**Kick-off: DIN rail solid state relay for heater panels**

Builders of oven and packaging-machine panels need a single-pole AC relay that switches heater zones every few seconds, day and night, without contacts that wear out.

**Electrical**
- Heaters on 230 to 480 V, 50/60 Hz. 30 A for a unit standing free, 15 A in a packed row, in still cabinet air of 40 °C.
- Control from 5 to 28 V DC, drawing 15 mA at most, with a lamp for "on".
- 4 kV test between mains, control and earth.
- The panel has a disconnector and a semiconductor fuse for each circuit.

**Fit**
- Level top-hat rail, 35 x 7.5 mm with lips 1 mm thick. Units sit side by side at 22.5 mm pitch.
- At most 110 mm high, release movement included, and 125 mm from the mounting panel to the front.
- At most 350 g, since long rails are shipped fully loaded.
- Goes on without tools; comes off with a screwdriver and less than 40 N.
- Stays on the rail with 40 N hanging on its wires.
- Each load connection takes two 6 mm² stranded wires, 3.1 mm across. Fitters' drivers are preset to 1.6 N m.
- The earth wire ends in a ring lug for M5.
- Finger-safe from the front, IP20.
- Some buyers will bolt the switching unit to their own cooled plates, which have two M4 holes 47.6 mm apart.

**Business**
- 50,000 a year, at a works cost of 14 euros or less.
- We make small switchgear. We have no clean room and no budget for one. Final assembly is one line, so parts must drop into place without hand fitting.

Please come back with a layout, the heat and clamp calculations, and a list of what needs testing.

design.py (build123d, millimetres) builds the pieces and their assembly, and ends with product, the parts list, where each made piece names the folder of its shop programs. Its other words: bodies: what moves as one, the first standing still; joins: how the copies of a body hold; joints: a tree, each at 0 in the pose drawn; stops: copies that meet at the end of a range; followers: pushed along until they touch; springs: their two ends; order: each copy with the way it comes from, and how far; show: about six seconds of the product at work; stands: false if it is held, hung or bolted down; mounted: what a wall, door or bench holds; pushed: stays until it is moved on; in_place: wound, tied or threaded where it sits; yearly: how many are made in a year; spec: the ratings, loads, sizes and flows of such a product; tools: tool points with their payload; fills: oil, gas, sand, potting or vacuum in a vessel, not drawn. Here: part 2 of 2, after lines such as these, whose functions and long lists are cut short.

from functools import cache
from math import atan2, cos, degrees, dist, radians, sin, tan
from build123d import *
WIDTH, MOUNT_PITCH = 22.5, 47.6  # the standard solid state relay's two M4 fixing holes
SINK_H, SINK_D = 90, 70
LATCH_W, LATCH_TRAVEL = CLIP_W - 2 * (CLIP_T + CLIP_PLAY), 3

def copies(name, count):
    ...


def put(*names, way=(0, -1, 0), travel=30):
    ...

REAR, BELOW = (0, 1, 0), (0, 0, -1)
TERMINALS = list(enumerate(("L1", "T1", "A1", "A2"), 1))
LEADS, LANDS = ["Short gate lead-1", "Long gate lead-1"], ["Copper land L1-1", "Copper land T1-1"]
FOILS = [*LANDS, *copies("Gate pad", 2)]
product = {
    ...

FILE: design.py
    "order": [
        {"group": "substrate", "steps": [{"put": ["Copper backing-1"]}, put("Substrate-1"), put(*FOILS)]},
        {"put": ["Base plate-1"]},
        put("@substrate"),
        put(*copies("Thyristor", 2)),
        put(*copies("Bridge strap", 2)),
        put(*LEADS, *copies("Board pin", 4)),
        put("Housing-1"),
        put(*copies("Square nut", 4)),
        put("Terminal L1-1", "Terminal T1-1"),
        {"put": ["Gel-1"], "in_place": "poured"},
        put("Control board-1"),
        put("Terminal A1-1", "Terminal A2-1"),  # staking and the epoxy come next, with no steps of their own
        *[step for n, pole in TERMINALS for step in (
            {"group": f"clamp {pole}", "steps": [{"put": [f"Terminal screw-{n}"]}, put(f"Clamp plate-{n}", way=REAR)]},
            put(f"@clamp {pole}"))],
        {"group": "cover", "steps": [{"put": ["Cover-1"]}, put("Lens-1")]},
        put("@cover"),
        {"group": "clip", "steps": [{"put": ["Rail foot-1"]}, put("Rail latch-1", way=BELOW), put("Stop pin-1", way=(1, 0, 0))]},
        {"group": "sink", "steps": [
            {"put": ["Heat sink-1"]}, put("@clip", way=BELOW, travel=SINK_H), put(*copies("Foot screw", 2), way=REAR),
            put("Latch spring-1", way=BELOW), put("Set screw-1", way=BELOW), {"put": ["Thermal paste-1"], "in_place": "poured"}]},
        put("@sink", way=REAR),
        put(*copies("Screw sleeve", 2)),
        put(*copies("Spring washer", 2)),
        put(*copies("Mounting screw", 2), travel=40),
        put("Marker tag-1"),
    ],
    "show": [
        {"move": {"latch": LATCH_TRAVEL}, "seconds": 0.7},
        {"move": {"latch": 0}, "seconds": 0.3},
        {"move": {f"screw {pole}": -540 for _, pole in TERMINALS}, "seconds": 1},
        {"move": {f"screw {pole}": 720 for _, pole in TERMINALS}, "seconds": 2},
        {"light": True, "seconds": 2},
    ],
    # It covers the board and its couplers, to 0.3 under the rim; it is cured hot, so that the gel has room to swell
    "fills": [{"in": "Housing-1", "of": "clear epoxy potting", "litres": 0.0036}],
    "stands": False,
    "mounted": ["Rail foot-1"],  # the rail also holds the latch's nose
    "spec": {
        "mates": [["Rail foot-1", "DIN foot"]],
        "swap": {"pull": [0, -1, 0], "grip": "Cover-1", "release": "latch", "live": False, "tools": True},
        # Loss at 35 A: 0.85 V x 31.5 A mean + 5 milliohm x 35 A squared. Standing free in still air of 40 C the sink reaches 111 C,
        # the junctions 128 C and the couplers 99 C; packed in a row it carries 18 A. The 5 kA hold behind the outside fuse
        "volts": 600, "amps": 35, "hz": 50, "ka": 5, "bil_kv": 6, "watts_lost": 33, "cooling": "AN", "ip": 20,
        "size": [WIDTH, 111, 97], "grams": 290,
        "work": [{"drive": "screw L1", "by": "hand", "out": "clamp L1", "travel": 3.3}],
        "loads": [{"joint": "screw L1", "newton_metres": 1.6}, {"on": "Cover-1", "newtons": 50, "way": BELOW}],
    },
}
